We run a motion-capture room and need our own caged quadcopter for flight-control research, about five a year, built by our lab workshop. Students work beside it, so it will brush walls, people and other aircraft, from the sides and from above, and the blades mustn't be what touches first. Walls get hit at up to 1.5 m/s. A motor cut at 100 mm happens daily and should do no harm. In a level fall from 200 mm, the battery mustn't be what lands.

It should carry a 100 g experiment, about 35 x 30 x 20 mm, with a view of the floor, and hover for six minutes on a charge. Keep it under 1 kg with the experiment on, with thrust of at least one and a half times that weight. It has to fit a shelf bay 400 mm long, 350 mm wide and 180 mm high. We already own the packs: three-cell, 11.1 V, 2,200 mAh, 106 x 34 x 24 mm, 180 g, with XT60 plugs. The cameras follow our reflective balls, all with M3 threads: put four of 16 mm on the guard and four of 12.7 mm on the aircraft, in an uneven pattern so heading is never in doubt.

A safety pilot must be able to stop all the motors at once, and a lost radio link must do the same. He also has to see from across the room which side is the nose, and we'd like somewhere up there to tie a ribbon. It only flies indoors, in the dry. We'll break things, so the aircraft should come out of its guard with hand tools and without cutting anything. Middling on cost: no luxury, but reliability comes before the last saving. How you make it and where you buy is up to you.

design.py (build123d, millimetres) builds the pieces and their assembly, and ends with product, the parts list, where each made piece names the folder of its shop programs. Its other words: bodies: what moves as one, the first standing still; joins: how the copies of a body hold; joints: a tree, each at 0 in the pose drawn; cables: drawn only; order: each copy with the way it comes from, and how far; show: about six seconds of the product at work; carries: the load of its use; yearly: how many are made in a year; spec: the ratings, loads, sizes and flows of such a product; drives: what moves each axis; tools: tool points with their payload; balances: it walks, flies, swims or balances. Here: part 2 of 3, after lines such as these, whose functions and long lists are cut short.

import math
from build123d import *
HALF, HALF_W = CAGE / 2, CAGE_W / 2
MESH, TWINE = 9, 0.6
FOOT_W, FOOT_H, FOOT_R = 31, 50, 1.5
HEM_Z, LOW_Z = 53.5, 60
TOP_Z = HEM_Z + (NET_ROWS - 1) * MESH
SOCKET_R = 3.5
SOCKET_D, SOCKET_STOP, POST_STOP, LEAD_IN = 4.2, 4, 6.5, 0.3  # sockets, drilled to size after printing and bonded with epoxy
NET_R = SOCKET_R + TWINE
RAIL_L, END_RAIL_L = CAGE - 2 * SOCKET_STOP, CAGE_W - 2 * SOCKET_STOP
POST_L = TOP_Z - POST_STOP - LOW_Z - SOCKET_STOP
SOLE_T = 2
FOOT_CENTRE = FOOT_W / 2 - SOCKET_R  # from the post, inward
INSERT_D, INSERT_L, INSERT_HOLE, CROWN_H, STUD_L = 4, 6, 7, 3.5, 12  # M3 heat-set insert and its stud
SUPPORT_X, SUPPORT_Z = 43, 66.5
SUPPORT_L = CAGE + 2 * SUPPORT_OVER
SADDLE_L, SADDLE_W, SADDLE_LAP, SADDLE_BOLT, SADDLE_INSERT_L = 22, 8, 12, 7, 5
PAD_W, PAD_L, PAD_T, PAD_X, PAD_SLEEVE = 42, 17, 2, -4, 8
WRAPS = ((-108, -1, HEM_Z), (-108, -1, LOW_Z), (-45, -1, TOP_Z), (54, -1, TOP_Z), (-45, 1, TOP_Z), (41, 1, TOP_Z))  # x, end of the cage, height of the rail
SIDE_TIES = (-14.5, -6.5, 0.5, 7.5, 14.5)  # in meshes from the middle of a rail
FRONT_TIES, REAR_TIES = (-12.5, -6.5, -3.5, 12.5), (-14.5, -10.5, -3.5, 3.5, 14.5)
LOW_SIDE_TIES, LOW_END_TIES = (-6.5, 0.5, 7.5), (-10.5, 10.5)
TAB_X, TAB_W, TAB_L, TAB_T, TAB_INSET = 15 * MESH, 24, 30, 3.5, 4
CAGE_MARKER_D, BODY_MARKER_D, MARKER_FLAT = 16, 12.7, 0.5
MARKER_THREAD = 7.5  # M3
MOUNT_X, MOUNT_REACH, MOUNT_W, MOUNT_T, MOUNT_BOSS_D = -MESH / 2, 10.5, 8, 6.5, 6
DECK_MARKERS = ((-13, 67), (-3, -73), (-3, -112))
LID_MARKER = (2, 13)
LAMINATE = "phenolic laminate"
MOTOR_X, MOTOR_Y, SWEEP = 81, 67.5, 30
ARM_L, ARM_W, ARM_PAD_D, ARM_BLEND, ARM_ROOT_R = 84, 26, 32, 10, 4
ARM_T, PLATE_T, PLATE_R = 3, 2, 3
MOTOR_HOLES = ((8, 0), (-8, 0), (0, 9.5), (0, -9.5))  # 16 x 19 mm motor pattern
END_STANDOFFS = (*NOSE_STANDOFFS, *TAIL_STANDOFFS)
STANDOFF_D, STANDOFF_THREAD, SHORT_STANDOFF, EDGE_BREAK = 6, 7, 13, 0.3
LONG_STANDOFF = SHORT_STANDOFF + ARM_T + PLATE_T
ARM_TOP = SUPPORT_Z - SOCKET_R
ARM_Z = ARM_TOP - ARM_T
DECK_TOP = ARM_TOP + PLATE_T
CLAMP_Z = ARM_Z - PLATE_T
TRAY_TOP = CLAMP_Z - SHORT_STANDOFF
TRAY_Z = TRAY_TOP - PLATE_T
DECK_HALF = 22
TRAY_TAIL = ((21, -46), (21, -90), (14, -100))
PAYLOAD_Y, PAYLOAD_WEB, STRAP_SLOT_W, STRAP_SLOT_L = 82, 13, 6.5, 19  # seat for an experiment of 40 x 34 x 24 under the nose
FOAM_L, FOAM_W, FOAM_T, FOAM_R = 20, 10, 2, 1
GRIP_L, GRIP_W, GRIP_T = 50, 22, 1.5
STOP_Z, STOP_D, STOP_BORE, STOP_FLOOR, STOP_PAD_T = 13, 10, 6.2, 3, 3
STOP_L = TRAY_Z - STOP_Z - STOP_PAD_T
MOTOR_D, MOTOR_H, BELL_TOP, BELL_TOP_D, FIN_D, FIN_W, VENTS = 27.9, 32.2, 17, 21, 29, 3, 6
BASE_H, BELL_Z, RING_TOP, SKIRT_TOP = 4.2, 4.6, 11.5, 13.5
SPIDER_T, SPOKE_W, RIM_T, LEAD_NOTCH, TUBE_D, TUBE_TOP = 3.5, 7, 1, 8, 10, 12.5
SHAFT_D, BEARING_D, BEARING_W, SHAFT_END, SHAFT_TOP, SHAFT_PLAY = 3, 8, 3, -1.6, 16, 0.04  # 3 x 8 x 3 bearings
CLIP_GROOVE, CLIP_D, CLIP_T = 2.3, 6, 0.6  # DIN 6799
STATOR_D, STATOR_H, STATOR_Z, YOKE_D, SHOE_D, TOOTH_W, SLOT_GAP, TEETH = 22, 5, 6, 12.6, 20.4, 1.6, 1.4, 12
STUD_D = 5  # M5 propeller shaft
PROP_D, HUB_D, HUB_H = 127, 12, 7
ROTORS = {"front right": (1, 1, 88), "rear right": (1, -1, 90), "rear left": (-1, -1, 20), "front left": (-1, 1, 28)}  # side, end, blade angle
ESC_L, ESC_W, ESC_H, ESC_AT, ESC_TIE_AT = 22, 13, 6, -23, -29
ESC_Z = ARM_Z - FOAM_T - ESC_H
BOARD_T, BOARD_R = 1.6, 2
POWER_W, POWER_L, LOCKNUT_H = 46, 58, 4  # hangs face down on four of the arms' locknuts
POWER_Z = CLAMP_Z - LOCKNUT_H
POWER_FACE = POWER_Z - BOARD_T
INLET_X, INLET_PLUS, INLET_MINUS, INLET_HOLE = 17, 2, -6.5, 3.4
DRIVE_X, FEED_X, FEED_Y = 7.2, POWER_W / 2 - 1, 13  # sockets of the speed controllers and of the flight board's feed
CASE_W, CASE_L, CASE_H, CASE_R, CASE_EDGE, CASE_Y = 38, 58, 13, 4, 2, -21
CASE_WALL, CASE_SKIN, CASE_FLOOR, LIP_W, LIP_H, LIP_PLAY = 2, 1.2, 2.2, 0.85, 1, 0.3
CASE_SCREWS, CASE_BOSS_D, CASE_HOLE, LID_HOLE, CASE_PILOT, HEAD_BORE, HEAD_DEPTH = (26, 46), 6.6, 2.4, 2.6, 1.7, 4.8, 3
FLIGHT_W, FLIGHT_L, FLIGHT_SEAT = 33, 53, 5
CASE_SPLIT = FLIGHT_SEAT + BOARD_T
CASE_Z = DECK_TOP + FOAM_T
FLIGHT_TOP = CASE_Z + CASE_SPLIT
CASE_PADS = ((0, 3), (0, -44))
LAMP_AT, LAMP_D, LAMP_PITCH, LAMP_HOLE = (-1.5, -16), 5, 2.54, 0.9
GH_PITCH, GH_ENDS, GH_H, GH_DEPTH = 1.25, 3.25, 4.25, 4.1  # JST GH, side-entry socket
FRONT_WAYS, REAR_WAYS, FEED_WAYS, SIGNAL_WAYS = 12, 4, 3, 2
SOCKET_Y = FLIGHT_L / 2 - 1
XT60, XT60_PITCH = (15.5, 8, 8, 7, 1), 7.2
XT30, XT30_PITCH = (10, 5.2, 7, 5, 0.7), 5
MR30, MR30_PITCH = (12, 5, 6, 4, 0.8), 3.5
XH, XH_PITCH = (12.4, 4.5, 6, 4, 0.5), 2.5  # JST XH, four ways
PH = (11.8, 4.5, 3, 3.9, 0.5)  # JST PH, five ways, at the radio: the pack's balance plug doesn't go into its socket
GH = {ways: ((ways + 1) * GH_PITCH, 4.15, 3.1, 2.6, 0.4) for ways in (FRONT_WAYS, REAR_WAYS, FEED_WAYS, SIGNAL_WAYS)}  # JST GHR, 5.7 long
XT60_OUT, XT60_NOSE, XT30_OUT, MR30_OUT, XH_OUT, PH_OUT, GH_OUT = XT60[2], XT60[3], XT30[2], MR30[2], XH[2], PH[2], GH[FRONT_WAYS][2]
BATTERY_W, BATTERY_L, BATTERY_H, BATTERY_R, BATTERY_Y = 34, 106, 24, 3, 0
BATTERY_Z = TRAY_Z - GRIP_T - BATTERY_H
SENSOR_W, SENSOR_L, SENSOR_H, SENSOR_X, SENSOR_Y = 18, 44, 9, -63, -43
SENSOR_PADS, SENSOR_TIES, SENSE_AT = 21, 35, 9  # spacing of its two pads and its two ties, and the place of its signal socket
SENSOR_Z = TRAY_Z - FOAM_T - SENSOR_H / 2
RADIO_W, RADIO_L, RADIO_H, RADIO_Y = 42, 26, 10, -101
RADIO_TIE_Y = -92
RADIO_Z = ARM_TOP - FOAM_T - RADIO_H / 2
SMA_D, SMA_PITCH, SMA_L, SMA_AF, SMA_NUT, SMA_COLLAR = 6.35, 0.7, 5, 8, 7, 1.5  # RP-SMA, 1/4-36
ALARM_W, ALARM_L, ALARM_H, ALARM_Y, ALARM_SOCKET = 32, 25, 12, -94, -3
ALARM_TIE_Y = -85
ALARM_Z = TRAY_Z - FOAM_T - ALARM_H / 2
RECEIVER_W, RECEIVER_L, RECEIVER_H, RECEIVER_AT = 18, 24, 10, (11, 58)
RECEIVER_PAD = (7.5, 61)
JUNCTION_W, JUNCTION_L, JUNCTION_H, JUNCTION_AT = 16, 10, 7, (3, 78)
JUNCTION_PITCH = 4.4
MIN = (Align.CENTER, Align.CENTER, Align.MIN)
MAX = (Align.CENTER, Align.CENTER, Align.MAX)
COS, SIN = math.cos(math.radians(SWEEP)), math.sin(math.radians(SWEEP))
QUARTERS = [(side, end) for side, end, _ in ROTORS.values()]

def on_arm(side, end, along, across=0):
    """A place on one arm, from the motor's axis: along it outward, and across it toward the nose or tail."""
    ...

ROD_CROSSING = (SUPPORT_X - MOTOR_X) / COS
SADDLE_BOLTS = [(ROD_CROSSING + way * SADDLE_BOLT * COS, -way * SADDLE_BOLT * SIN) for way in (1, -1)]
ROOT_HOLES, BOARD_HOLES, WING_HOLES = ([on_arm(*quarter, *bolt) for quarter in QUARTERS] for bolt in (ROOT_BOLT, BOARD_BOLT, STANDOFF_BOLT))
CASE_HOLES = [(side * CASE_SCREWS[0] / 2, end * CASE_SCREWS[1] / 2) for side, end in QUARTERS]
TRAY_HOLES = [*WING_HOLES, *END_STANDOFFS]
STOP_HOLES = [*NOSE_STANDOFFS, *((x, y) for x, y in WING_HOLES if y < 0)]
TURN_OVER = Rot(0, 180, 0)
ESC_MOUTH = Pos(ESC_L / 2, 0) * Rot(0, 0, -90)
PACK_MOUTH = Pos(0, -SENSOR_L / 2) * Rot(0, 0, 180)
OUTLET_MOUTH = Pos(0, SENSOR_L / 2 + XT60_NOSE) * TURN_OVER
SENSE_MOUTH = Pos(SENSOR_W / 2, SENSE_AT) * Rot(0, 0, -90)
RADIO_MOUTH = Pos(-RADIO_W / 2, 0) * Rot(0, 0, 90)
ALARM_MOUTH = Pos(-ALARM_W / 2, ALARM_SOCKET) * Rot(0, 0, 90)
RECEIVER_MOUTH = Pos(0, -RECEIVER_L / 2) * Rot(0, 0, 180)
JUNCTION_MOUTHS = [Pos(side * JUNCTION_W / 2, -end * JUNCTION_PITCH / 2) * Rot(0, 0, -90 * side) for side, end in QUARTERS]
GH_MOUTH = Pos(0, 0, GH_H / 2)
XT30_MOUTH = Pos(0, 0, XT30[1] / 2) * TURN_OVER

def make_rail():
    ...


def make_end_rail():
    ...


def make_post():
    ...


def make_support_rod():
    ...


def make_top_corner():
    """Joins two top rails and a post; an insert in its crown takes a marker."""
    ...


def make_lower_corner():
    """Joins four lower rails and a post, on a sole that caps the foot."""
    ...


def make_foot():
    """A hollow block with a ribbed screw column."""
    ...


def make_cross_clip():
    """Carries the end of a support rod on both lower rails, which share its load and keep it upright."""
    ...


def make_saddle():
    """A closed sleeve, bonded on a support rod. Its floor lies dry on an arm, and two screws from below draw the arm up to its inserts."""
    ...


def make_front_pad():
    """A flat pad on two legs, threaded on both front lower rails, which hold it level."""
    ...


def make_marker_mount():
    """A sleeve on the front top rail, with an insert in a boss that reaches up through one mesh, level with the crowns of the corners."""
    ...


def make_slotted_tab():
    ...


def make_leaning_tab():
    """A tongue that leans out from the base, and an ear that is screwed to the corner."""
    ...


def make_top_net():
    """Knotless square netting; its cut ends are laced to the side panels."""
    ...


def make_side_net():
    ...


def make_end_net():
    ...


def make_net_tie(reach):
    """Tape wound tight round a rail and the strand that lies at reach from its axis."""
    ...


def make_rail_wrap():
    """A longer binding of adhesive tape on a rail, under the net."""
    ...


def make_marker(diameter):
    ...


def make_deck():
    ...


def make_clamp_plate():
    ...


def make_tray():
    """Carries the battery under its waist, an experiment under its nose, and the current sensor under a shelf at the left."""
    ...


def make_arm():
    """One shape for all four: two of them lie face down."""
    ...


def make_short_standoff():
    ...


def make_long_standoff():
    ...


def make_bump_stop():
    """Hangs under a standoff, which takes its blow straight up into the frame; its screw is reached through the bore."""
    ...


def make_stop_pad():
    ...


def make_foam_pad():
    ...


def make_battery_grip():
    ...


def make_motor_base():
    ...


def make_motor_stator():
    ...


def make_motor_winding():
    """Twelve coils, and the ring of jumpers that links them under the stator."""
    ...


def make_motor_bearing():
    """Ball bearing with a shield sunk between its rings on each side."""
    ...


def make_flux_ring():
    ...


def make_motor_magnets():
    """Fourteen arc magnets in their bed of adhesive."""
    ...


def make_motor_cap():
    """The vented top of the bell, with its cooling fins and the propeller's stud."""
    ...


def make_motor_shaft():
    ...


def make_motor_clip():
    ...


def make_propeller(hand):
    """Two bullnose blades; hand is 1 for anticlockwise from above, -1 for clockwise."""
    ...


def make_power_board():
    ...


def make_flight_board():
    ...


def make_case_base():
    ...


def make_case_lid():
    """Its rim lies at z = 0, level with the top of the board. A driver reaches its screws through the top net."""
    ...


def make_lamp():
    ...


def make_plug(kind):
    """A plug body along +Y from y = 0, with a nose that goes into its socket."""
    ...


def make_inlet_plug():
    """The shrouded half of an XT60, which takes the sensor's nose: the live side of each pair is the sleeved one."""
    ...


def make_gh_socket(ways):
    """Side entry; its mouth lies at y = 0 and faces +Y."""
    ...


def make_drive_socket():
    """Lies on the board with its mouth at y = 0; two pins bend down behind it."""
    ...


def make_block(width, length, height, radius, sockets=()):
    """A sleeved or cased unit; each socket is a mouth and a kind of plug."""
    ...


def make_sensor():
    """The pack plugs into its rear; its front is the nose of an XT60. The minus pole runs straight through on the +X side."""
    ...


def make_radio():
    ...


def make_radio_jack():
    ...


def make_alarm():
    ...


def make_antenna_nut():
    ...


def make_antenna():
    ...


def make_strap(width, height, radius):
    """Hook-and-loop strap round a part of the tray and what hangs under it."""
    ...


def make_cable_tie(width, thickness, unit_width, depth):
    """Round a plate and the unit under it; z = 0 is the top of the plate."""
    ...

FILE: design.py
# ================================================================ Fasteners
def make_button_screw(length):
    """ISO 7380, M3."""
    with BuildPart() as screw:
        with BuildSketch(Plane.XZ):
            with BuildLine():
                Polyline((1.15, 1.65), (0, 1.65), (0, -length), (1.15, -length), (1.5, 0.35 - length), (1.5, 0), (2.85, 0), (2.85, 0.25))
                RadiusArc((2.85, 0.25), (1.15, 1.65), -3.2)
            make_face()
        revolve(axis=Axis.Z)
        with BuildSketch(Plane.XY.offset(1.65)):
            RegularPolygon(1, 6, major_radius=False)
        extrude(amount=-1.1, mode=Mode.SUBTRACT)
    return screw.part


def make_tapping_screw(d, length, head_d, head_h):
    with BuildPart() as screw:
        with BuildSketch(Plane.XZ):
            Polygon((0, -length), (0.1 * d, -length), (d / 2, 0.8 * d - length), (d / 2, 0), (head_d / 2, 0), (head_d / 2, 0.55 * head_h), (head_d / 3, head_h), (0, head_h), align=None)
        revolve(axis=Axis.Z)
        with BuildSketch(Plane.XY.offset(head_h)):
            Rectangle(d, d / 4)
            Rectangle(d / 4, d)
        extrude(amount=-head_h / 2, mode=Mode.SUBTRACT)
    return screw.part


def make_nut(d, across, height):
    with BuildPart() as nut:
        with BuildSketch():
            RegularPolygon(across / 2, 6, major_radius=False)
        extrude(amount=height)
        Hole(d / 2)
    return nut.part


def make_locknut(d, across, hex_h, height):
    """ISO 10511 for M3, ISO 7040 for M5."""
    with BuildPart() as nut:
        with BuildSketch():
            RegularPolygon(across / 2, 6, major_radius=False)
        extrude(amount=hex_h)
        with Locations((0, 0, hex_h)):
            Cone(0.47 * across, 0.4 * across, height - hex_h, align=MIN)
        Hole(d / 2)
    return nut.part


def make_stud():
    """Threaded rod, M3."""
    with BuildPart() as stud:
        Cylinder(1.5, STUD_L, align=MAX)
        chamfer(stud.edges().group_by(Axis.Z)[0], 0.35)
    return stud.part


def make_insert(length):
    with BuildPart() as insert:
        Cylinder(INSERT_D / 2, length, align=MAX)
        Hole(1.5)
    return insert.part


if __name__ == "__main__":
    FLIP = Rot(180, 0, 0)
    sides = [Rot(0, 0, turn) for turn in (0, 90, 180, 270)]  # rear, right, front, left
    walls = [side * Pos(0, -reach) for side, reach in zip(sides, (HALF, HALF_W, HALF, HALF_W))]
    corners = [Pos(x * HALF_W, y * HALF) * side for side, (x, y) in zip(sides, ((-1, -1), (1, -1), (1, 1), (-1, 1)))]  # rear left, rear right, front right, front left
    along_x, along_y = Rot(0, 90, 0), Rot(90, 0, 0)
    arms = [Pos(side * MOTOR_X, end * MOTOR_Y) * Rot(0, 0, math.degrees(math.atan2(end * SIN, side * COS))) for side, end in QUARTERS]
    motors = [Pos(0, 0, ARM_TOP) * place for place in arms]
    rotors = [Pos(side * MOTOR_X, end * MOTOR_Y, ARM_TOP) * Rot(0, 0, angle) for side, end, angle in ROTORS.values()]
    case = Pos(0, CASE_Y, CASE_Z)
    board_ends = [case * Rot(0, 0, turn) * Pos(0, SOCKET_Y, CASE_SPLIT) for turn in (0, 180)]
    power = Pos(0, 0, POWER_Z) * TURN_OVER
    drive_mouths = [power * Pos(-side * DRIVE_X, end * POWER_L / 2, BOARD_T) * Rot(0, 0, 90 - 90 * end) for side, end in QUARTERS]
    feed_mouth = power * Pos(FEED_X, FEED_Y, BOARD_T) * Rot(0, 0, -90)
    controllers = [place * Pos(ESC_AT, 0, ESC_Z + ESC_H / 2) for place in arms]
    sensor, radio, alarm = Pos(SENSOR_X, SENSOR_Y, SENSOR_Z), Pos(0, RADIO_Y, RADIO_Z), Pos(0, ALARM_Y, ALARM_Z)
    receiver, junction = Pos(*RECEIVER_AT, CASE_Z + RECEIVER_H / 2), Pos(*JUNCTION_AT, CASE_Z + JUNCTION_H / 2)
    marker_seats = [place * Pos(0, 0, TOP_Z + NET_R) for place in (*corners, Pos(MOUNT_X, HALF - MOUNT_REACH))]
    marked = [marker_seats[k] for k in (0, 1, 3, 4)]
    saddle_bolts = [on_arm(*quarter, *bolt) for quarter in QUARTERS for bolt in SADDLE_BOLTS]
    low_reach = Vector(SOCKET_R + TWINE / 2, HEM_Z + MESH - LOW_Z)

    def ties(z, tilt, rear, right, front, left):
        """Places of the ties on the four rails at one height; stations count along +X or +Y."""
        return [wall * Pos(way * k * MESH, 0, z) * Rot(-tilt, 0, 0) * Location(Plane(origin=(0, 0, 0), x_dir=(0, -1, 0), z_dir=(1, 0, 0)))
                for wall, way, stations in zip(walls, (1, 1, -1, -1), (rear, right, front, left)) for k in stations]

    low_stations = (LOW_END_TIES, LOW_SIDE_TIES, LOW_END_TIES, LOW_SIDE_TIES)
    rail, end_rail, post, support_rod, top_corner, lower_corner, foot = make_rail(), make_end_rail(), make_post(), make_support_rod(), make_top_corner(), make_lower_corner(), make_foot()
    cross_clip, saddle, side_net, end_net, arm, foam_pad = make_cross_clip(), make_saddle(), make_side_net(), make_end_net(), make_arm(), make_foam_pad()
    net_tie, rail_tie, rail_wrap = make_net_tie(low_reach.X), make_net_tie(low_reach.length), make_rail_wrap()
    arm_tie, radio_tie = make_cable_tie(ARM_W, ARM_T, ESC_W, ARM_TOP - ESC_Z), make_cable_tie(2 * DECK_HALF, PLATE_T, RADIO_W, PLATE_T + FOAM_T + RADIO_H)
    sensor_tie, alarm_tie = make_cable_tie(SENSOR_W, PLATE_T, SENSOR_W, PLATE_T + FOAM_T + SENSOR_H), make_cable_tie(2 * TRAY_TAIL[0][0], PLATE_T, ALARM_W, PLATE_T + FOAM_T + ALARM_H)
    cage_marker, body_marker, stud, insert, saddle_insert = make_marker(CAGE_MARKER_D), make_marker(BODY_MARKER_D), make_stud(), make_insert(INSERT_L), make_insert(SADDLE_INSERT_L)
    short_standoff, long_standoff, bump_stop, stop_pad = make_short_standoff(), make_long_standoff(), make_bump_stop(), make_stop_pad()
    motor_base, stator, winding, bearing = make_motor_base(), make_motor_stator(), make_motor_winding(), make_motor_bearing()
    cap, flux_ring, magnets, shaft, clip = make_motor_cap(), make_flux_ring(), make_motor_magnets(), make_motor_shaft(), make_motor_clip()
    anticlockwise, clockwise, esc = make_propeller(1), make_propeller(-1), make_block(ESC_L, ESC_W, ESC_H, 1, [(ESC_MOUTH, MR30)])
    screw_6, screw_8, screw_10, screw_12, screw_16 = (make_button_screw(length) for length in (6, 8, 10, 12, 16))
    locknut, propeller_nut, board_nut = make_locknut(3, 5.5, 2.4, LOCKNUT_H), make_locknut(5, 8, 4.7, 6.2), make_nut(3, 5.5, 2.4)
    foot_screw, case_screw = make_tapping_screw(2.9, 13, 5.5, 2.4), make_tapping_screw(2.2, 9.5, 4.2, 1.8)
    drive_socket, drive_plug, motor_plug, small_plug, harness_plug, signal_plug = make_drive_socket(), *(make_plug(kind) for kind in (XT30, MR30, XH, GH[FEED_WAYS], GH[SIGNAL_WAYS]))

    assembly = Compound(children=[
        Pos(0, 0, ARM_TOP) * make_deck(),  # Deck-1
        *[Pos(0, 0, ARM_Z) * place * (Location() if side == end else Pos(0, 0, ARM_T) * FLIP) * arm for place, (side, end) in zip(arms, QUARTERS)],  # Arm
        Pos(0, 0, CLAMP_Z) * make_clamp_plate(),  # Clamp plate-1
        Pos(0, 0, TRAY_Z) * make_tray(),  # Tray-1
        *[Pos(x, y, TRAY_TOP) * short_standoff for x, y in WING_HOLES],  # Short standoff
        *[Pos(x, y, TRAY_TOP) * long_standoff for x, y in END_STANDOFFS],  # Long standoff
        *[Pos(x, y, DECK_TOP) * screw_12 for x, y in (*ROOT_HOLES, *WING_HOLES)],  # Arm bolt
        *[Pos(x, y, CLAMP_Z) * FLIP * locknut for x, y in (*ROOT_HOLES, *BOARD_HOLES)],  # Arm nut
        *[Pos(x, y, DECK_TOP) * screw_8 for x, y in END_STANDOFFS],  # Deck screw
        *[Pos(x, y, TRAY_Z) * FLIP * screw_8 for x, y in TRAY_HOLES if (x, y) not in STOP_HOLES],  # Tray screw
        *[Pos(x, y, TRAY_Z - STOP_L) * bump_stop for x, y in STOP_HOLES],  # Bump stop
        *[Pos(x, y, TRAY_Z - STOP_FLOOR) * FLIP * screw_10 for x, y in STOP_HOLES],  # Stop screw
        *[Pos(x, y, STOP_Z) * stop_pad for x, y in STOP_HOLES],  # Stop pad
        *[Pos(side * SUPPORT_X, 0, SUPPORT_Z) * along_y * support_rod for side in (1, -1)],  # Support rod
        *[Pos(*on_arm(*quarter, ROD_CROSSING), ARM_TOP) * saddle for quarter in QUARTERS],  # Saddle
        *[Pos(x, y, ARM_Z) * FLIP * screw_8 for x, y in saddle_bolts],  # Saddle bolt
        *[Pos(x, y, ARM_TOP) * FLIP * saddle_insert for x, y in saddle_bolts],  # Saddle insert
        *[motor * motor_base for motor in motors],  # Motor base
        *[motor * Pos(0, 0, STATOR_Z) * stator for motor in motors],  # Motor stator
        *[motor * Pos(0, 0, STATOR_Z) * winding for motor in motors],  # Motor winding
        *[motor * bearing for motor in motors],  # Motor lower bearing
        *[motor * Pos(0, 0, TUBE_TOP - BEARING_W) * bearing for motor in motors],  # Motor upper bearing
        *[rotor * cap for rotor in rotors],  # Motor cap
        *[rotor * Pos(0, 0, BELL_Z) * flux_ring for rotor in rotors],  # Motor flux ring
        *[rotor * Pos(0, 0, STATOR_Z - 0.5) * magnets for rotor in rotors],  # Motor magnets
        *[rotor * shaft for rotor in rotors],  # Motor shaft
        *[rotor * Pos(0, 0, -CLIP_T - 0.05) * clip for rotor in rotors],  # Motor clip
        *[place * Pos(x, y, ARM_Z) * FLIP * screw_6 for place in arms for x, y in MOTOR_HOLES],  # Motor screw
        *[rotor * Pos(0, 0, BELL_TOP) * anticlockwise for rotor in rotors[0::2]],  # Anticlockwise propeller
        *[rotor * Pos(0, 0, BELL_TOP) * clockwise for rotor in rotors[1::2]],  # Clockwise propeller
        *[rotor * Pos(0, 0, BELL_TOP + HUB_H) * propeller_nut for rotor in rotors[0::2]],  # Red propeller nut
        *[rotor * Pos(0, 0, BELL_TOP + HUB_H) * propeller_nut for rotor in rotors[1::2]],  # Black propeller nut
        *[place * esc for place in controllers],  # Speed controller
        *[place * ESC_MOUTH * motor_plug for place in controllers],  # Motor plug
        *[place * Pos(ESC_TIE_AT, 0, ARM_TOP) * arm_tie for place in arms],  # Arm tie
        *[place * Pos(ESC_AT, 0, ARM_Z - FOAM_T) * foam_pad for place in arms],  # Foam pad
        *[Pos(x, y, DECK_TOP) * foam_pad for x, y in CASE_PADS],  # Foam pad
        Pos(0, RADIO_Y, ARM_TOP - FOAM_T) * foam_pad,  # Foam pad-7
        Pos(*RECEIVER_PAD, DECK_TOP) * Rot(0, 0, 90) * foam_pad,  # Foam pad-8
        Pos(*JUNCTION_AT, DECK_TOP) * foam_pad,  # Foam pad-9
        *[Pos(SENSOR_X, SENSOR_Y + way * SENSOR_PADS / 2, TRAY_Z - FOAM_T) * Rot(0, 0, 90) * foam_pad for way in (1, -1)],  # Foam pad
        Pos(0, ALARM_Y, TRAY_Z - FOAM_T) * foam_pad,  # Foam pad-12
        power * make_power_board(),  # Power board-1
        *[Pos(x, y, DECK_TOP) * screw_16 for x, y in BOARD_HOLES],  # Board bolt
        *[Pos(x, y, POWER_FACE) * FLIP * board_nut for x, y in BOARD_HOLES],  # Board nut
        *[mouth * drive_socket for mouth in drive_mouths],  # Drive socket
        *[mouth * XT30_MOUTH * drive_plug for mouth in drive_mouths],  # Drive plug
        feed_mouth * make_gh_socket(FEED_WAYS),  # Feed socket-1
        feed_mouth * GH_MOUTH * harness_plug,  # Harness plug-1
        case * make_case_base(),  # Case base-1
        case * Pos(0, 0, FLIGHT_SEAT) * make_flight_board(),  # Flight board-1
        case * Pos(0, 0, CASE_SPLIT) * make_case_lid(),  # Case lid-1
        *[case * Pos(x, y, CASE_H - HEAD_DEPTH) * case_screw for x, y in CASE_HOLES],  # Case screw
        case * Pos(*LAMP_AT, CASE_SPLIT) * make_lamp(),  # Status lamp-1
        board_ends[0] * make_gh_socket(FRONT_WAYS),  # Front socket-1
        board_ends[1] * make_gh_socket(REAR_WAYS),  # Rear socket-1
        board_ends[0] * GH_MOUTH * make_plug(GH[FRONT_WAYS]),  # Front plug-1
        board_ends[1] * GH_MOUTH * make_plug(GH[REAR_WAYS]),  # Rear plug-1
        receiver * make_block(RECEIVER_W, RECEIVER_L, RECEIVER_H, 1.5, [(RECEIVER_MOUTH, GH[FEED_WAYS])]),  # Receiver-1
        receiver * RECEIVER_MOUTH * harness_plug,  # Harness plug-2
        junction * make_block(JUNCTION_W, JUNCTION_L, JUNCTION_H, 0.5, [(mouth, GH[SIGNAL_WAYS]) for mouth in JUNCTION_MOUTHS]),  # Signal connector-1
        *[junction * mouth * signal_plug for mouth in JUNCTION_MOUTHS],  # Signal plug
        radio * make_radio(),  # Radio-1
        Pos(0, RADIO_TIE_Y, DECK_TOP) * Rot(0, 0, -90) * radio_tie,  # Radio tie-1
        radio * RADIO_MOUTH * make_plug(PH),  # Radio plug-1
        Pos(RADIO_W / 2, RADIO_Y, RADIO_Z) * along_x * make_radio_jack(),  # Radio jack-1
        Pos(RADIO_W / 2 + SMA_COLLAR, RADIO_Y, RADIO_Z) * along_x * make_antenna_nut(),  # Antenna nut-1
        Pos(RADIO_W / 2 + SMA_COLLAR + SMA_NUT, RADIO_Y, RADIO_Z) * along_x * make_antenna(),  # Antenna-1
        sensor * make_sensor(),  # Current sensor-1
        *[Pos(SENSOR_X, SENSOR_Y + way * SENSOR_TIES / 2, TRAY_TOP) * Rot(0, 0, 90) * sensor_tie for way in (1, -1)],  # Sensor tie
        sensor * PACK_MOUTH * make_plug(XT60),  # Power plug-1
        sensor * OUTLET_MOUTH * make_inlet_plug(),  # Inlet plug-1
        sensor * SENSE_MOUTH * signal_plug,  # Signal plug-5
        alarm * make_alarm(),  # Cell alarm-1
        Pos(0, ALARM_TIE_Y, TRAY_TOP) * Rot(0, 0, -90) * alarm_tie,  # Alarm tie-1
        alarm * ALARM_MOUTH * small_plug,  # Balance plug-1
        Pos(0, 0, TRAY_Z - GRIP_T) * make_battery_grip(),  # Battery grip-1
        Pos(0, BATTERY_Y, BATTERY_Z + BATTERY_H / 2) * make_block(BATTERY_W, BATTERY_L, BATTERY_H, BATTERY_R),  # Battery-1
        Pos(0, 0, BATTERY_Z) * make_strap(BATTERY_W, TRAY_TOP - BATTERY_Z, BATTERY_R),  # Battery strap-1
        Pos(0, PAYLOAD_Y, TRAY_Z) * make_strap(PAYLOAD_WEB, PLATE_T, 0),  # Payload strap-1
        *[Pos(x, y, DECK_TOP) * body_marker for x, y in DECK_MARKERS],  # Body marker
        case * Pos(*LID_MARKER, CASE_H) * body_marker,  # Body marker-4
        *[Pos(x, y, ARM_TOP) * FLIP * screw_8 for x, y in DECK_MARKERS],  # Marker screw
        case * Pos(*LID_MARKER, CASE_H - CASE_SKIN) * FLIP * screw_8,  # Marker screw-4
        *[wall * Pos(0, 0, z) * along_x * rail for z in (HEM_Z, LOW_Z, TOP_Z) for wall in walls[1::2]],  # Rail
        *[wall * Pos(0, 0, z) * along_x * end_rail for z in (HEM_Z, LOW_Z, TOP_Z) for wall in walls[0::2]],  # End rail
        *[corner * Pos(0, 0, LOW_Z + SOCKET_STOP + POST_L / 2) * post for corner in corners],  # Post
        *[corner * Pos(0, 0, FOOT_H) * lower_corner for corner in corners],  # Lower corner
        *[corner * Pos(0, 0, TOP_Z) * top_corner for corner in corners],  # Top corner
        *[corner * Pos(FOOT_CENTRE, FOOT_CENTRE) * foot for corner in corners],  # Foot
        *[corner * Pos(FOOT_CENTRE, FOOT_CENTRE, FOOT_H + SOLE_T) * foot_screw for corner in corners],  # Foot screw
        *[Pos(side * SUPPORT_X, end * HALF, LOW_Z) * Rot(0, 0, 90 - 90 * end) * cross_clip for side, end in QUARTERS],  # Cross clip
        Pos(PAD_X, HALF, LOW_Z) * make_front_pad(),  # Front pad-1
        Pos(MOUNT_X, HALF, TOP_Z) * make_marker_mount(),  # Marker mount-1
        Pos(-TAB_X, HALF, TOP_Z) * make_slotted_tab(),  # Slotted tab-1
        Pos(TAB_X, HALF, TOP_Z) * make_leaning_tab(),  # Leaning tab-1
        Pos(HALF_W, HALF, TOP_Z + NET_R + TAB_T) * screw_8,  # Tab screw-1
        *[seat * insert for seat in marker_seats],  # Insert
        *[seat * Pos(0, 0, STUD_L - INSERT_L) * stud for seat in marked],  # Marker stud
        *[seat * cage_marker for seat in marked],  # Cage marker
        Pos(0, 0, TOP_Z + SOCKET_R) * make_top_net(),  # Top net-1
        *[wall * Pos(0, 0, TOP_Z) * side_net for wall in walls[1::2]],  # Side net
        *[wall * Pos(0, 0, TOP_Z) * end_net for wall in walls[0::2]],  # End net
        *[place * net_tie for place in ties(TOP_Z, 0, REAR_TIES, SIDE_TIES, FRONT_TIES, SIDE_TIES)],  # Net tie
        *[place * net_tie for place in ties(HEM_Z, 0, *low_stations)],  # Net tie
        *[place * rail_tie for place in ties(LOW_Z, math.degrees(math.atan2(low_reach.Y, low_reach.X)), *low_stations)],  # Rail tie
        *[Pos(x, end * HALF, z) * along_x * rail_wrap for x, end, z in WRAPS],  # Rail wrap
    ])


# ================================================================ Product
def made(folder, material, finish, **more):
    return {"folder": folder, "material": material, "finish": finish, **more}


def bought(name, finish, material, grams, **more):
    return {"bought": name, "finish": finish, "material": material, "grams": grams, **more}


def thread(male, d, pitch, start, end):
    return {"male": male, "d": d, "pitch": pitch, "from": start, "to": end}


def standoff_threads(length):
    return [thread(False, 3, 0.5, [0, 0, 0], [0, 0, STANDOFF_THREAD]), thread(False, 3, 0.5, [0, 0, length], [0, 0, length - STANDOFF_THREAD])]


def black(name):
    return {"bought": name, "finish": "blackened steel"}


CARBON, NYLON, RED, WHITE, YELLOW = "#202226 plastic", "#26282b plastic", "#c4262c paint", "#f2f2ee plastic", "#e3c92e plastic"
MOTOR = "brushless outrunner motor 2205, 2300 rpm/V, 11.1 V 12 A 133 W"
RADIO = "telemetry radio 915 MHz, 5 V 0.5 W"
ANTENNA = "whip antenna 915 MHz, RP-SMA"
NET = "knotless polyester netting, 9 mm mesh, cut to size"
TUBE = "pultruded carbon fibre tube 4 x 2, cut to {:g}"
TAPE = "cloth binding tape 5 mm"
MARKER_THREADS = [thread(False, 3, 0.5, [0, 0, 0], [0, 0, MARKER_THREAD])]

PIECES = {
    "Deck": made("deck", LAMINATE, CARBON),
    "Arm": made("arm", LAMINATE, CARBON),
    "Clamp plate": made("clamp_plate", LAMINATE, CARBON),
    "Tray": made("tray", LAMINATE, CARBON),
    "Rail": bought(TUBE.format(RAIL_L), CARBON, "carbon fibre", 4.3),
    "End rail": bought(TUBE.format(END_RAIL_L), CARBON, "carbon fibre", 4.7),
    "Post": bought(TUBE.format(POST_L), CARBON, "carbon fibre", 0.7),
    "Support rod": bought(TUBE.format(SUPPORT_L), CARBON, "carbon fibre", 4.4),
    "Short standoff": made("short_standoff", "aluminium 6061-T6", "#1d1e21 anodised", threads=standoff_threads(SHORT_STANDOFF)),
    "Long standoff": made("long_standoff", "aluminium 6061-T6", "#1d1e21 anodised", threads=standoff_threads(LONG_STANDOFF)),
    "Bump stop": made("bump_stop", "PA12", NYLON),
    "Stop pad": made("stop_pad", "rubber", "black rubber"),
    "Top corner": made("top_corner", "PA12", NYLON),
    "Lower corner": made("lower_corner", "PA12", NYLON),
    "Cross clip": made("cross_clip", "PA12", NYLON),
    "Saddle": made("saddle", "PA12", NYLON),
    "Front pad": made("front_pad", "PA12", "#3a3d42 plastic"),
    "Marker mount": made("marker_mount", "PA12", NYLON),
    "Slotted tab": made("slotted_tab", "PA12", "black plastic"),
    "Leaning tab": made("leaning_tab", "PA12", "black plastic"),
    "Case base": made("case_base", "PA12", "#2b2c38 plastic"),
    "Case lid": made("case_lid", "PA12", "#2b2c38 plastic"),
    "Foot": made("foot", "PETG", "#3c3d3b plastic"),
    "Foam pad": made("foam_pad", "foam", "black foam"),
    "Battery grip": made("battery_grip", "rubber", "black rubber"),
    "Power board": made("power_board", "FR4", "black"),
    "Flight board": made("flight_board", "FR4", "green"),
    "Motor base": bought(MOTOR, RED, "aluminium 6061-T6", 4, threads=[thread(False, 3, 0.5, [x, y, 0], [x, y, SPIDER_T]) for x, y in MOTOR_HOLES]),
    "Motor stator": bought(MOTOR, "steel", "electrical steel M270-35A", 6),
    "Motor winding": bought(MOTOR, "copper", "copper", 3.5),
    "Motor lower bearing": bought(MOTOR, "steel", "bearing steel 100Cr6", 0.6),
    "Motor upper bearing": bought(MOTOR, "steel", "bearing steel 100Cr6", 0.6),
    "Motor cap": bought(MOTOR, RED, "aluminium 6061-T6", 3.7, threads=[thread(True, STUD_D, 0.8, [0, 0, MOTOR_H], [0, 0, BELL_TOP + HUB_H - 2])]),
    "Motor flux ring": bought(MOTOR, "black paint", "mild steel S235", 4.5),
    "Motor magnets": bought(MOTOR, "nickel", "neodymium", 4),
    "Motor shaft": bought(MOTOR, "steel", "stainless steel 420", 1),
    "Motor clip": bought(MOTOR, "steel", "spring steel", 0.1),
    "Anticlockwise propeller": bought("propeller 5 x 4.5 bullnose, anticlockwise", "#3b4049 plastic", "PA6-GF30", 3.5),
    "Clockwise propeller": bought("propeller 5 x 4.5 bullnose, clockwise", "#3b4049 plastic", "PA6-GF30", 3.5),
    "Red propeller nut": {"bought": "ISO7040 M5", "finish": RED},  # anodised aluminium, like the red parts of the motors
    "Black propeller nut": black("ISO7040 M5"),
    "Speed controller": bought("brushless speed controller 30 A, 7.4 to 16.8 V, sleeved, with MR30 socket", "black plastic", "FR4", 6),
    "Motor plug": bought("MR30 plug, 3 poles, 30 A", "black plastic", "PA6", 1.2),
    "Drive socket": bought("XT30PW board socket 30 A", YELLOW, "PA6", 1.2),
    "Drive plug": bought("XT30 plug 30 A", YELLOW, "PA6", 1),
    "Status lamp": bought("blue LED, 5 mm, 20 mA, leads clipped", "#3f6bff plastic", "PC", 0.2),
    "Front socket": bought("JST GH socket SM12B-GHS-TB", WHITE, "PA6", 0.4),
    "Rear socket": bought("JST GH socket SM04B-GHS-TB", WHITE, "PA6", 0.2),
    "Front plug": bought("JST GH plug GHR-12V-S", WHITE, "PA6", 0.4),
    "Rear plug": bought("JST GH plug GHR-04V-S, sleeved", "black plastic", "PA6", 0.2),
    "Feed socket": bought("JST GH socket SM03B-GHS-TB", WHITE, "PA6", 0.2),
    "Harness plug": bought("JST GH plug GHR-03V-S", WHITE, "PA6", 0.1),
    "Signal plug": bought("JST GH plug GHR-02V-S", WHITE, "PA6", 0.1),
    "Receiver": bought("radio control receiver 2.4 GHz, iBUS, 5 V 0.3 W", "black plastic", "ABS", 5),
    "Signal connector": bought("signal splitter with four JST GH sockets of 2 ways, on a lead", WHITE, "PA6", 1.5),
    "Radio": bought(RADIO, "#33363a plastic", "ABS", 10),
    "Radio jack": bought(RADIO, "brass", "brass C360", 1.5, threads=[thread(True, SMA_D, SMA_PITCH, [0, 0, SMA_COLLAR + SMA_L], [0, 0, SMA_COLLAR])]),
    "Radio plug": bought("JST PH plug PHR-5", WHITE, "PA6", 0.3),  # 5 V, receive, transmit, ground; the fifth way stays empty
    "Antenna nut": bought(ANTENNA, "brass", "brass C360", 2, threads=[thread(False, SMA_D, SMA_PITCH, [0, 0, 0], [0, 0, SMA_L + 0.5])]),
    "Antenna": bought(ANTENNA, "black plastic", "ABS", 6),
    "Current sensor": bought("in-line current sensor 90 A with XT60 inlet and outlet, sleeved", "black plastic", "FR4", 12),
    "Power plug": bought("XT60 plug, female, 60 A, 100 A for 10 s", YELLOW, "PA6", 3.5),
    "Inlet plug": bought("XT60 plug, male, 60 A, 100 A for 10 s", YELLOW, "PA6", 3.5),
    "Cell alarm": bought("low-voltage alarm for 3 lithium cells, sleeved", "#c9cac6 plastic", "FR4", 9),
    "Balance plug": bought("JST XH plug XHP-4", WHITE, "PA6", 0.3),
    "Battery": bought("lithium polymer battery 3S 11.1 V 2200 mAh 45C, with balance lead", "#27508f plastic", "PVC", 180),
    "Battery strap": bought("rubber-lined hook-and-loop strap 15 x 200", "black fabric", "fabric", 3),
    "Payload strap": bought("rubber-lined hook-and-loop strap 15 x 200", "black fabric", "fabric", 3),
    "Cage marker": bought("reflective motion-capture marker 16 mm, M3", "#9b9da3 plastic", "ABS", 2, threads=MARKER_THREADS),
    "Body marker": bought("reflective motion-capture marker 12.7 mm, M3", "#a9abb1 plastic", "ABS", 1, threads=MARKER_THREADS),
    "Top net": bought(NET, "white fabric", "fabric", 7.6),
    "Side net": bought(NET, "white fabric", "fabric", 1.7),
    "End net": bought(NET, "white fabric", "fabric", 1.8),
    "Net tie": bought(TAPE, "black fabric", "fabric", 0.1),
    "Rail tie": bought(TAPE, "black fabric", "fabric", 0.1),
    "Rail wrap": bought("self-adhesive cloth tape 20 mm", "#3a3c40 fabric", "fabric", 0.2),
    "Arm tie": bought("cable tie 2.5 x 100, trimmed", "black plastic", "PA6", 0.3, flexible=True),
    "Radio tie": bought("cable tie 2.5 x 150, trimmed", "black plastic", "PA6", 0.4, flexible=True),
    "Sensor tie": bought("cable tie 2.5 x 100, trimmed", "black plastic", "PA6", 0.3, flexible=True),
    "Alarm tie": bought("cable tie 2.5 x 150, trimmed", "black plastic", "PA6", 0.4, flexible=True),
    # Every screw and stud that has no locknut and enters metal goes in with medium threadlocker; the markers are locked with lacquer.
    "Arm bolt": black("ISO7380 M3x12"),
    "Board bolt": black("ISO7380 M3x16"),  # an arm bolt that runs on past its locknut as the stud of the power board
    "Saddle bolt": black("ISO7380 M3x8"),
    "Deck screw": black("ISO7380 M3x8"),
    "Tray screw": black("ISO7380 M3x8"),
    "Stop screw": black("ISO7380 M3x10"),
    "Motor screw": black("ISO7380 M3x6"),
    "Marker screw": black("ISO7380 M3x8"),
    "Tab screw": black("ISO7380 M3x8"),
    "Arm nut": black("ISO10511 M3"),
    "Board nut": bought("nylon hexagon nut M3", "black plastic", "PA6", 0.05, threads=[thread(False, 3, 0.5, [0, 0, 0], [0, 0, 2.4])]),  # locked with a dab of lacquer
    "Foot screw": black("TAPPING 2.9x13"),
    "Case screw": black("TAPPING 2.2x9.5"),
    "Marker stud": black("ROD M3x12"),
    "Insert": {"bought": "INSERT M3x6"},
    "Saddle insert": {"bought": "INSERT M3x5"},
}


def copies(name, count, first=1):
    return [f"{name}-{k}" for k in range(first, first + count)]


# Rails count rear, right, front, left; corners count rear left, rear right, front right, front left.
HEM_RAILS, LOW_RAILS, TOP_RAILS = ([f"End rail-{k}", f"Rail-{k}", f"End rail-{k + 1}", f"Rail-{k + 1}"] for k in (1, 3, 5))
WALL_NETS = ["End net-1", "Side net-1", "End net-2", "Side net-2"]
MOTOR_FIXED = ("Motor base", "Motor stator", "Motor winding", "Motor lower bearing", "Motor upper bearing")
MOTOR_TURNING = ("Motor cap", "Motor flux ring", "Motor magnets", "Motor shaft", "Motor clip")
PROPELLERS = ["Anticlockwise propeller-1", "Clockwise propeller-1", "Anticlockwise propeller-2", "Clockwise propeller-2"]
PROPELLER_NUTS = ["Red propeller nut-1", "Black propeller nut-1", "Red propeller nut-2", "Black propeller nut-2"]
TOP_TIES = [side for side, stations in enumerate((REAR_TIES, SIDE_TIES, FRONT_TIES, SIDE_TIES)) for _ in stations]
LOW_TIES = [side for side, stations in enumerate((LOW_END_TIES, LOW_SIDE_TIES) * 2) for _ in stations]
NET_TIES, RAIL_TIES = copies("Net tie", len(TOP_TIES) + len(LOW_TIES)), copies("Rail tie", len(LOW_TIES))
TIED = [*zip(NET_TIES, [TOP_RAILS[side] for side in TOP_TIES] + [HEM_RAILS[side] for side in LOW_TIES], TOP_TIES + LOW_TIES), *zip(RAIL_TIES, [LOW_RAILS[side] for side in LOW_TIES], LOW_TIES)]

STUCK = [*((f"Arm-{k}", f"Speed controller-{k}") for k in range(1, 5)), ("Deck-1", "Case base-1"), ("Deck-1", "Case base-1"), ("Deck-1", "Radio-1"),
         ("Deck-1", "Receiver-1"), ("Deck-1", "Signal connector-1"), ("Tray-1", "Current sensor-1"), ("Tray-1", "Current sensor-1"), ("Tray-1", "Cell alarm-1")]
RAIL_WRAPS = copies("Rail wrap", len(WRAPS))
PLUGGED = [("Front plug-1", "Front socket-1"), ("Rear plug-1", "Rear socket-1"), ("Radio plug-1", "Radio-1"), ("Balance plug-1", "Cell alarm-1"), ("Harness plug-1", "Feed socket-1"), ("Harness plug-2", "Receiver-1"),
           *((plug, "Current sensor-1") for plug in ("Power plug-1", "Inlet plug-1", "Signal plug-5")), *((plug, "Signal connector-1") for plug in copies("Signal plug", 4)),
           *zip(copies("Drive plug", 4), copies("Drive socket", 4)), *zip(copies("Motor plug", 4), copies("Speed controller", 4))]

JOINS = [
    *([rails[side], f"{corner}-{(side + k) % 4 + 1}", "glue"] for rails, corner in ((HEM_RAILS, "Lower corner"), (LOW_RAILS, "Lower corner"), (TOP_RAILS, "Top corner")) for side in range(4) for k in (0, 1)),
    *([f"Post-{k}", f"{corner}-{k}", "glue"] for k in range(1, 5) for corner in ("Lower corner", "Top corner")),
    # The inserts are knurled, and melted in with a hot tip
    *([f"Insert-{k}", piece, "press"] for k, piece in enumerate((*copies("Top corner", 4), "Marker mount-1"), 1)),
    *([f"Saddle insert-{k}", f"Saddle-{(k + 1) // 2}", "press"] for k in range(1, 9)),
    *([f"Saddle-{k}", f"Support rod-{1 if side > 0 else 2}", "glue"] for k, (side, _) in enumerate(QUARTERS, 1)),
    *([f"Cross clip-{k}", other, "glue"] for k, (side, end) in enumerate(QUARTERS, 1) for other in (LOW_RAILS[1 + end], HEM_RAILS[1 + end], f"Support rod-{1 if side > 0 else 2}")),
    *(["Front pad-1", rails[2], "glue"] for rails in (LOW_RAILS, HEM_RAILS)),
    *([piece, TOP_RAILS[2], "glue"] for piece in ("Marker mount-1", "Slotted tab-1", "Leaning tab-1")),
    # The net closes the top and the sides; the underside stays open for the pack, its plug and the propellers.
    *([net, other, "sew"] for k, net in enumerate(WALL_NETS, 1) for other in ("Top net-1", WALL_NETS[k % 4])),
    *([tie, other, "tie"] for tie, rail, side in TIED for other in (rail, WALL_NETS[side])),
    *([wrap, {HEM_Z: HEM_RAILS, LOW_Z: LOW_RAILS, TOP_Z: TOP_RAILS}[z][1 + end], "glue"] for wrap, (_, end, z) in zip(RAIL_WRAPS, WRAPS)),
    *([f"Foam pad-{k}", piece, "glue"] for k, pair in enumerate(STUCK, 1) for piece in pair),
    *([f"Stop pad-{k}", f"Bump stop-{k}", "glue"] for k in range(1, 5)),
    *([f"Arm tie-{k}", f"{piece}-{k}", "tie"] for k in range(1, 5) for piece in ("Arm", "Speed controller")),
    *(["Radio tie-1", piece, "tie"] for piece in ("Deck-1", "Radio-1")),
    *([tie, piece, "tie"] for tie in copies("Sensor tie", 2) for piece in ("Tray-1", "Current sensor-1")),
    *(["Alarm tie-1", piece, "tie"] for piece in ("Tray-1", "Cell alarm-1")),
    ["Payload strap-1", "Tray-1", "tie"],
    ["Battery grip-1", "Tray-1", "glue"],
    ["Battery strap-1", "Tray-1", "tie"],
    ["Battery strap-1", "Battery-1", "tie"],
    *([piece, "Flight board-1", "solder"] for piece in ("Status lamp-1", "Front socket-1", "Rear socket-1")),
    *([piece, "Power board-1", "solder"] for piece in (*copies("Drive socket", 4), "Feed socket-1")),
    # The plugs are pushed in and pulled out by hand, against their sprung contacts and latches
    *([plug, socket, "press"] for plug, socket in PLUGGED),
]


def cable(d, finish, *points, lay=None):
    """A lead along a smooth way through points. lay: 1 or -1 makes it one wire of a twisted pair."""
    way = Edge.make_spline([Vector(p) for p in points])
    count = round(way.length / (TWIST / 4 if lay else 3 * d + 3))
    spots = [way @ (k / count) for k in range(count + 1)]
    if lay:
        across = (way % 0).cross(Vector(0, 0, 1))
        for k in range(count + 1):
            ahead = way % (k / count)
            across = (across - ahead * across.dot(ahead)).normalized()
            spots[k] += across.rotate(Axis((0, 0, 0), ahead), 90 * k) * (lay * d / 2)
    headings = [(spots[min(k + 1, count)] - spots[max(k - 1, 0)]).normalized() for k in range(count + 1)]
    return {"d": d, "finish": finish, "through": [["frame", [round(v, 2) for v in spot], [round(v, 3) for v in heading]] for spot, heading in zip(spots, headings)]}


TWIST, INLET_BEND = 18, 17
AWG12, AWG18, AWG26 = 4.2, 2.2, 1  # over the silicone
SLEEVED = 1.6  # the four cores to the radio as one lead
RED_WIRE, BLACK_WIRE, WHITE_WIRE, GREY_WIRE, ORANGE_WIRE = "#c0262a rubber", "black rubber", "white rubber", "#8d8d86 rubber", "#d07a48 rubber"
PHASE_Z, SUPPLY_Z, SIGNAL_Z = ESC_Z + ESC_H / 2, ESC_Z + 1.5, ESC_Z + 4.6
ESC_IN, ESC_OUT = ESC_AT - ESC_L / 2, ESC_AT + ESC_L / 2 + MR30_OUT
DRIVE_Y, DRIVE_Z = POWER_L / 2 + XT30_OUT, POWER_FACE - XT30[1] / 2
INLET_Z, FEED_Z, JUNCTION_Z = POWER_FACE - AWG12 / 2, POWER_FACE - GH_H / 2, CASE_Z + JUNCTION_H / 2
PLUG_Z = FLIGHT_TOP + GH_H / 2
PLUG_FRONT, PLUG_REAR = CASE_Y + SOCKET_Y + GH_OUT, CASE_Y - SOCKET_Y - GH_OUT
SENSOR_FRONT, SENSOR_REAR = SENSOR_Y + SENSOR_L / 2 + XT60_NOSE + XT60_OUT, SENSOR_Y - SENSOR_L / 2 - XT60_OUT
BATTERY_END = BATTERY_Y - BATTERY_L / 2


def drive_leads(side, end):
    """The three phases, the supply and the signal pair of one speed controller. Supply and signal run along the far edge of the arm, clear of the saddle's screws."""
    def at(along, across, z):
        return (*on_arm(side, end, along, across), z)

    def frame(x, y, z):
        return side * x, end * y, z

    leads = [cable(AWG18, BLACK_WIRE, at(-6 - 1.6 * k, -6 + 1.6 * k, ARM_TOP + 2.6), at(-10 - 1.7 * k, -10 + 1.7 * k, ARM_TOP + 1.5), at(-14.5 - 2.5 * k, -18 + k, ARM_TOP + 1.2), at(-11 - 4 * k, -29 - 2 * k, ARM_TOP - 2),
                   at(0, -33 - 5 * k, ARM_TOP - 5), at(12 + 3.5 * k, -24 - 2 * k, PHASE_Z + 0.5), at(11.5 + 3.3 * k, -9.5 + 1.8 * k, PHASE_Z), at(2 + 1.2 * k, -1.2 + 3.4 * k, PHASE_Z), at(ESC_OUT, MR30_PITCH * k, PHASE_Z)) for k in (-1, 0, 1)]
    for k, finish in zip((-1, 1), (RED_WIRE, BLACK_WIRE)[::side * end]):
        pole = DRIVE_X - k * XT30_PITCH / 2
        leads.append(cable(AWG18, finish, at(ESC_IN, 3 + 1.5 * k, SUPPLY_Z), at(-41, 4.4 + 1.4 * k, SUPPLY_Z - 0.4), frame(34, 52 + 1.3 * k, 52), frame(22 - 0.3 * k, 50.5 + 1.4 * k, 50.5),
                           frame(11.5 - 1.5 * k, 45.5 + 1.3 * k, DRIVE_Z), frame(pole + 0.5, 39.5, DRIVE_Z), frame(pole, DRIVE_Y, DRIVE_Z)))
    plug = (JUNCTION_AT[0] + side * (JUNCTION_W / 2 + GH_OUT), JUNCTION_AT[1] - end * JUNCTION_PITCH / 2, JUNCTION_Z)
    if end > 0:
        way = [at(ESC_IN, 3, SIGNAL_Z), frame(42, 52, SIGNAL_Z), frame(33, 57, SIGNAL_Z + 0.5), frame(28, 66, 62), frame(25, 73, 68), frame(19, 76, JUNCTION_Z), plug]
    else:
        way = [at(ESC_IN, 3, SIGNAL_Z), frame(42, 51.5, SIGNAL_Z), frame(32, 50, SIGNAL_Z), frame(22, 43, 56.2), frame(19.8, 35, 56), frame(22, 22, 56), frame(20.5, 8, 56), frame(20.5, -8, 56), frame(22, -22, 56),
               frame(19.8, -35, 56), frame(21, -46, 56), frame(25, -58, 55.6), frame(31.5, -70, 60.5), frame(29.5, -78, 67.5), frame(21, -80.2, JUNCTION_Z), plug]
    return leads + [cable(AWG26, finish, *way, lay=lay) for finish, lay in ((WHITE_WIRE, 1), (BLACK_WIRE, -1))]


def inlet_lead(finish, k, land):
    """From the sensor's outlet, round a rising bend, to its land on the power board; k is 1 for the outer lead and -1 for the inner."""
    radius = INLET_BEND + k * XT60_PITCH / 2
    bend = [(SENSOR_X + INLET_BEND - radius * math.cos(math.radians(angle)), SENSOR_FRONT + radius * math.sin(math.radians(angle)), SENSOR_Z + rise) for angle, rise in ((0, 0), (30, 0.6), (60, 2.4), (90, 5.6), (115, 9))]
    return cable(AWG12, finish, *bend, (-27.5, land + 5.5, INLET_Z - 1.2), (-INLET_X, land, INLET_Z))


# Rails: pack 11.1 V, 48 A at full throttle and 80 A in a burst of all four motors (battery 99 A; 12 AWG; XT60 pairs 100 A for 10 s; current sensor 90 A; planes of the power board 80 A;
#        then for each motor an XT30, 18 AWG, a speed controller and an MR30, all 30 A against its 20 A). The flight board reads the current, and throttles back to 60 A after 5 s.
#        5 V, 2 A (step-down converter behind its own 2 A fuse on the power board, through a diode to the flight board, and from there to the receiver and the radio); 3.3 V, 0.2 A (regulator on the flight board).
# Each motor: three phase leads from its speed controller, which brakes it and senses its back-EMF; throttle from the flight board by a twisted pair and the signal connector.
# Inertial sensor, barometer and status lamp: on the flight board. Pack voltage and current: two analogue inputs of the flight board. Cell alarm: the balance lead.
# The pack has neither fuse nor cut-off, which would drop the aircraft: the alarm sounds at 3.5 V a cell, and the flight board lands it at 3.3 V.
# Stop: the pilot's kill switch reaches the flight board through the receiver and ends all four throttle signals; so do a lost link and the microcontroller's watchdog,
#       and a speed controller without a signal stops its motor. With the rotors at rest, one hand pulls the battery's plug from below.
CABLES = [
    *(lead for quarter in QUARTERS for lead in drive_leads(*quarter)),
    *(cable(AWG12, finish, (7.5 + 2.3 * k, BATTERY_END, 23), (10 + 2.3 * k, -80, 23), (5 + 2 * k, -103 - 1.6 * k, 23), (-18, -114 - 2.5 * k, 24), (-44 - 1.3 * k, -108 - 2.4 * k, 29), (-59.5 - 3 * k, -91 - k, 35),
            (SENSOR_X - k * 3.5, SENSOR_REAR - 5, SENSOR_Z), (SENSOR_X - k * XT60_PITCH / 2, SENSOR_REAR, SENSOR_Z)) for finish, k in ((RED_WIRE, 1), (BLACK_WIRE, -1))),
    inlet_lead(RED_WIRE, 1, INLET_PLUS),
    inlet_lead(BLACK_WIRE, -1, INLET_MINUS),
    *(cable(AWG26, finish, (-6.9 + 1.25 * k, PLUG_FRONT, PLUG_Z), (-9 + 1.15 * k, 12.5 + 0.6 * k, PLUG_Z), (-17, 15 + 1.3 * k, 73.5), (-26, 13 + 1.3 * k, 66), (-31.5, 12 + 1.3 * k, 57), (-30, FEED_Y + GH_PITCH * (k - 1), 51.6),
            (-FEED_X - GH_OUT, FEED_Y + GH_PITCH * (k - 1), FEED_Z)) for k, finish in enumerate((RED_WIRE, BLACK_WIRE, ORANGE_WIRE))),
    cable(AWG26, BLACK_WIRE, (-3.1, PLUG_FRONT, PLUG_Z), (-5.5, 14.5, PLUG_Z), (-15, 19, 73), (-22, 14, 67), (-25, 2, 60), (-27, -12, 53), (-34, -21, 45), (-43, -31, 38),
          (SENSOR_X + SENSOR_W / 2 + GH_OUT, SENSOR_Y + SENSE_AT, SENSOR_Z)),
    *(cable(AWG26, GREY_WIRE, (-1.9 + 1.25 * k, PLUG_FRONT, PLUG_Z), (-2.8 + 1.25 * k, 28, PLUG_Z + 1), (-4.2 + 1.2 * k, 50, 73), (-4.2 + 1.2 * k, JUNCTION_AT[1] - JUNCTION_L / 2, CASE_Z + 4)) for k in range(5)),
    *(cable(AWG26, BLACK_WIRE, (5.6 + GH_PITCH * k, PLUG_FRONT, PLUG_Z), (7.5 + 1.1 * k, 22, PLUG_Z + 0.5), (10.5 + 1.1 * k, 36, 72.7),
            (RECEIVER_AT[0] + GH_PITCH * k, RECEIVER_AT[1] - RECEIVER_L / 2 - GH_OUT, CASE_Z + RECEIVER_H / 2)) for k in (-1, 0, 1)),
    cable(SLEEVED, RED_WIRE, (0, PLUG_REAR, PLUG_Z), (-4, -59, PLUG_Z), (-18, -71, 72), (-30, -82, 66), (-38, -93, 59), (-35, -99.5, RADIO_Z + 0.5), (-RADIO_W / 2 - PH_OUT, RADIO_Y, RADIO_Z)),
    *(cable(AWG26, finish, (-11 + 1.3 * k, BATTERY_END, 24), (-14 + 1.3 * k, -80, 24), (-22 + k, -98 - k, 24.5), (-30 - k, -102 - 1.3 * k, 27.5 + 0.3 * k), (-33 - 1.2 * k, -96 - 2 * k, 32.5), (-28.5, -93.5 - 2.4 * k, ALARM_Z - 0.3),
            (-ALARM_W / 2 - XH_OUT, ALARM_Y + ALARM_SOCKET + (1.5 - k) * XH_PITCH, ALARM_Z)) for k, finish in enumerate((RED_WIRE, "#3f4fb5 rubber", "#d8c838 rubber", BLACK_WIRE))),
]

UP, DOWN, RIGHT, LEFT, FORE, AFT = [0, 0, 1], [0, 0, -1], [1, 0, 0], [-1, 0, 0], [0, 1, 0], [0, -1, 0]


def put(names, way, travel=20):
    return {"put": [names] if isinstance(names, str) else names, "from": way, "travel": travel}


def side_frame(name, corner, rails, rear, front):
    return {"group": name, "steps": [{"put": [f"{corner}-{rear}"]}, put(rails, FORE, 30), put(f"{corner}-{front}", FORE, 30)]}


def saddled_rod(name, rod, front, rear):
    """Bonded on a flat board with the saddles screwed down to it, at the spacing of the arms, and the end of the rod against a stop."""
    inserts = [f"Saddle insert-{2 * saddle - k}" for saddle in (front, rear) for k in (1, 0)]
    return {"group": name, "steps": [{"put": [f"Support rod-{rod}"]}, put(f"Saddle-{front}", FORE, 120), put(f"Saddle-{rear}", AFT, 120), put(inserts, DOWN)]}


def end_rails(name, side, right, left, *between):
    """The two lower rails of one end, with what is threaded on them; these are left dry until the cage is closed."""
    return {"group": name, "steps": [{"put": [LOW_RAILS[side]]}, *(put(piece, RIGHT, 200) for piece in between), put(f"Cross clip-{right}", RIGHT, 135), put(f"Cross clip-{left}", LEFT, 135), put(HEM_RAILS[side], RIGHT, 235)]}


ORDER = [
    {"put": ["Deck-1"]},
    put(copies("Arm", 4), DOWN),
    put("Clamp plate-1", DOWN),
    put([*copies("Arm bolt", 8), *copies("Board bolt", 4)], UP),
    put(copies("Arm nut", 8), DOWN),
    put(copies("Short standoff", 4), DOWN),
    put(copies("Long standoff", 4), DOWN),
    put(copies("Deck screw", 4), UP),
    put(copies("Marker screw", 3), DOWN),
    put(copies("Body marker", 3), UP),
    *(put([f"{part}-{k}" for part in MOTOR_FIXED + MOTOR_TURNING], UP) for k in range(1, 5)),
    put(copies("Motor screw", 16), DOWN),
    put([*copies("Foam pad", 4), "Foam pad-7"], DOWN),
    put(copies("Speed controller", 4), DOWN),
    {"put": copies("Arm tie", 4), "in_place": "tied"},
    *(put(f"Motor plug-{k}", [side * COS, end * SIN, 0], 8) for k, (side, end) in enumerate(QUARTERS, 1)),
    put(["Radio-1", "Radio jack-1"], DOWN),
    {"put": ["Radio tie-1"], "in_place": "tied"},
    put("Radio plug-1", LEFT),
    put(["Antenna nut-1", "Antenna-1"], RIGHT),
    # All soldering is done on the bench, the board's two inlet leads too; on the aircraft every lead is plugged, and those of the power board before the tray covers it.
    {"group": "power", "steps": [{"put": ["Power board-1"]}, put([*copies("Drive socket", 4), "Feed socket-1"], DOWN)]},
    put("@power", DOWN, 30),
    put(copies("Board nut", 4), DOWN),
    put(["Drive plug-1", "Drive plug-4"], FORE, 8),
    put(["Drive plug-2", "Drive plug-3"], AFT, 8),
    put("Harness plug-1", LEFT, 8),
    {"group": "tray", "steps": [{"put": ["Tray-1"]}, put([*copies("Foam pad", 3, 10), "Battery grip-1"], DOWN), put(["Current sensor-1", "Cell alarm-1"], DOWN),
                                {"put": [*copies("Sensor tie", 2), "Alarm tie-1"], "in_place": "tied"}, {"put": ["Payload strap-1"], "in_place": "threaded"}]},
    put("@tray", DOWN, 30),
    put(copies("Tray screw", 4), DOWN),
    put(copies("Bump stop", 4), DOWN),
    put(copies("Stop screw", 4), DOWN, 40),
    put(copies("Stop pad", 4), DOWN),
    put("Inlet plug-1", FORE, 10),
    put("Signal plug-5", RIGHT, 8),
    {"group": "board", "steps": [{"put": ["Flight board-1"]}, put(["Status lamp-1", "Front socket-1", "Rear socket-1"], UP)]},
    {"group": "lid", "steps": [{"put": ["Case lid-1"]}, put("Marker screw-4", DOWN), put("Body marker-4", UP)]},
    {"group": "controller", "steps": [{"put": ["Case base-1"]}, put("@board", UP), put("@lid", UP), put(copies("Case screw", 4), UP)]},
    put(["Foam pad-5", "Foam pad-6", "Foam pad-8", "Foam pad-9"], UP),
    put("@controller", UP),
    put(["Receiver-1", "Signal connector-1"], UP),
    put("Front plug-1", FORE, 8),
    put(["Rear plug-1", "Harness plug-2"], AFT, 8),
    put(["Signal plug-1", "Signal plug-2"], RIGHT, 6),
    put(["Signal plug-3", "Signal plug-4"], LEFT, 6),
    # The lower cage is bonded away from the aircraft, on its feet on the same board, where the saddles' screws and a stop at each foot centre the rods in it.
    saddled_rod("right rod", 1, 1, 2),
    saddled_rod("left rod", 2, 4, 3),
    end_rails("rear rails", 0, 2, 3),
    end_rails("front rails", 2, 1, 4, "Front pad-1"),
    side_frame("left frame", "Lower corner", [HEM_RAILS[3], LOW_RAILS[3]], 1, 4),
    side_frame("right frame", "Lower corner", [HEM_RAILS[1], LOW_RAILS[1]], 2, 3),
    {"group": "lower cage", "steps": [{"put": ["@rear rails"]}, put("@right rod", FORE), put("@left rod", FORE), put("@front rails", FORE), put("@left frame", LEFT, 30), put("@right frame", RIGHT, 30),
                                        put(copies("Foot", 4), DOWN), put(copies("Foot screw", 4), UP), put(copies("Post", 4), UP)]},
    # Eight screws from below hold the aircraft; with its propellers turned fore and aft it comes out again through the open underside.
    put("@lower cage", UP, 100),
    put(copies("Saddle bolt", 8), DOWN),
    put(PROPELLERS, UP),
    put(PROPELLER_NUTS, UP),
    # The top cage is bonded upside down on its crowns, which also sets the marker mount level.
    side_frame("top left", "Top corner", [TOP_RAILS[3]], 1, 4),
    side_frame("top right", "Top corner", [TOP_RAILS[1]], 2, 3),
    {"group": "top cage", "steps": [{"put": ["@top left"]}, put([TOP_RAILS[0], TOP_RAILS[2]], RIGHT, 30), put("Marker mount-1", RIGHT, 180), put("@top right", RIGHT, 30), put(copies("Insert", 5), UP)]},
    put("@top cage", UP, 30),
    {"put": RAIL_WRAPS, "in_place": "wound"},
    put("Top net-1", UP),
    *(put(net, way) for net, way in zip(WALL_NETS, (AFT, RIGHT, FORE, LEFT))),
    {"put": NET_TIES + RAIL_TIES, "in_place": "wound"},
    put(["Slotted tab-1", "Leaning tab-1"], UP),
    put(["Tab screw-1", *copies("Marker stud", 4)], UP),
    put(copies("Cage marker", 4), UP),
    put("Battery-1", DOWN, 30),
    {"put": ["Battery strap-1"], "in_place": "threaded"},
    put("Balance plug-1", LEFT, 10),
    put("Power plug-1", AFT, 10),
]

HANDS = dict(zip(ROTORS, (1, -1, 1, -1)))


def spin(*turns):
    return {name: 360 * hand * count for (name, hand), count in zip(HANDS.items(), turns)}
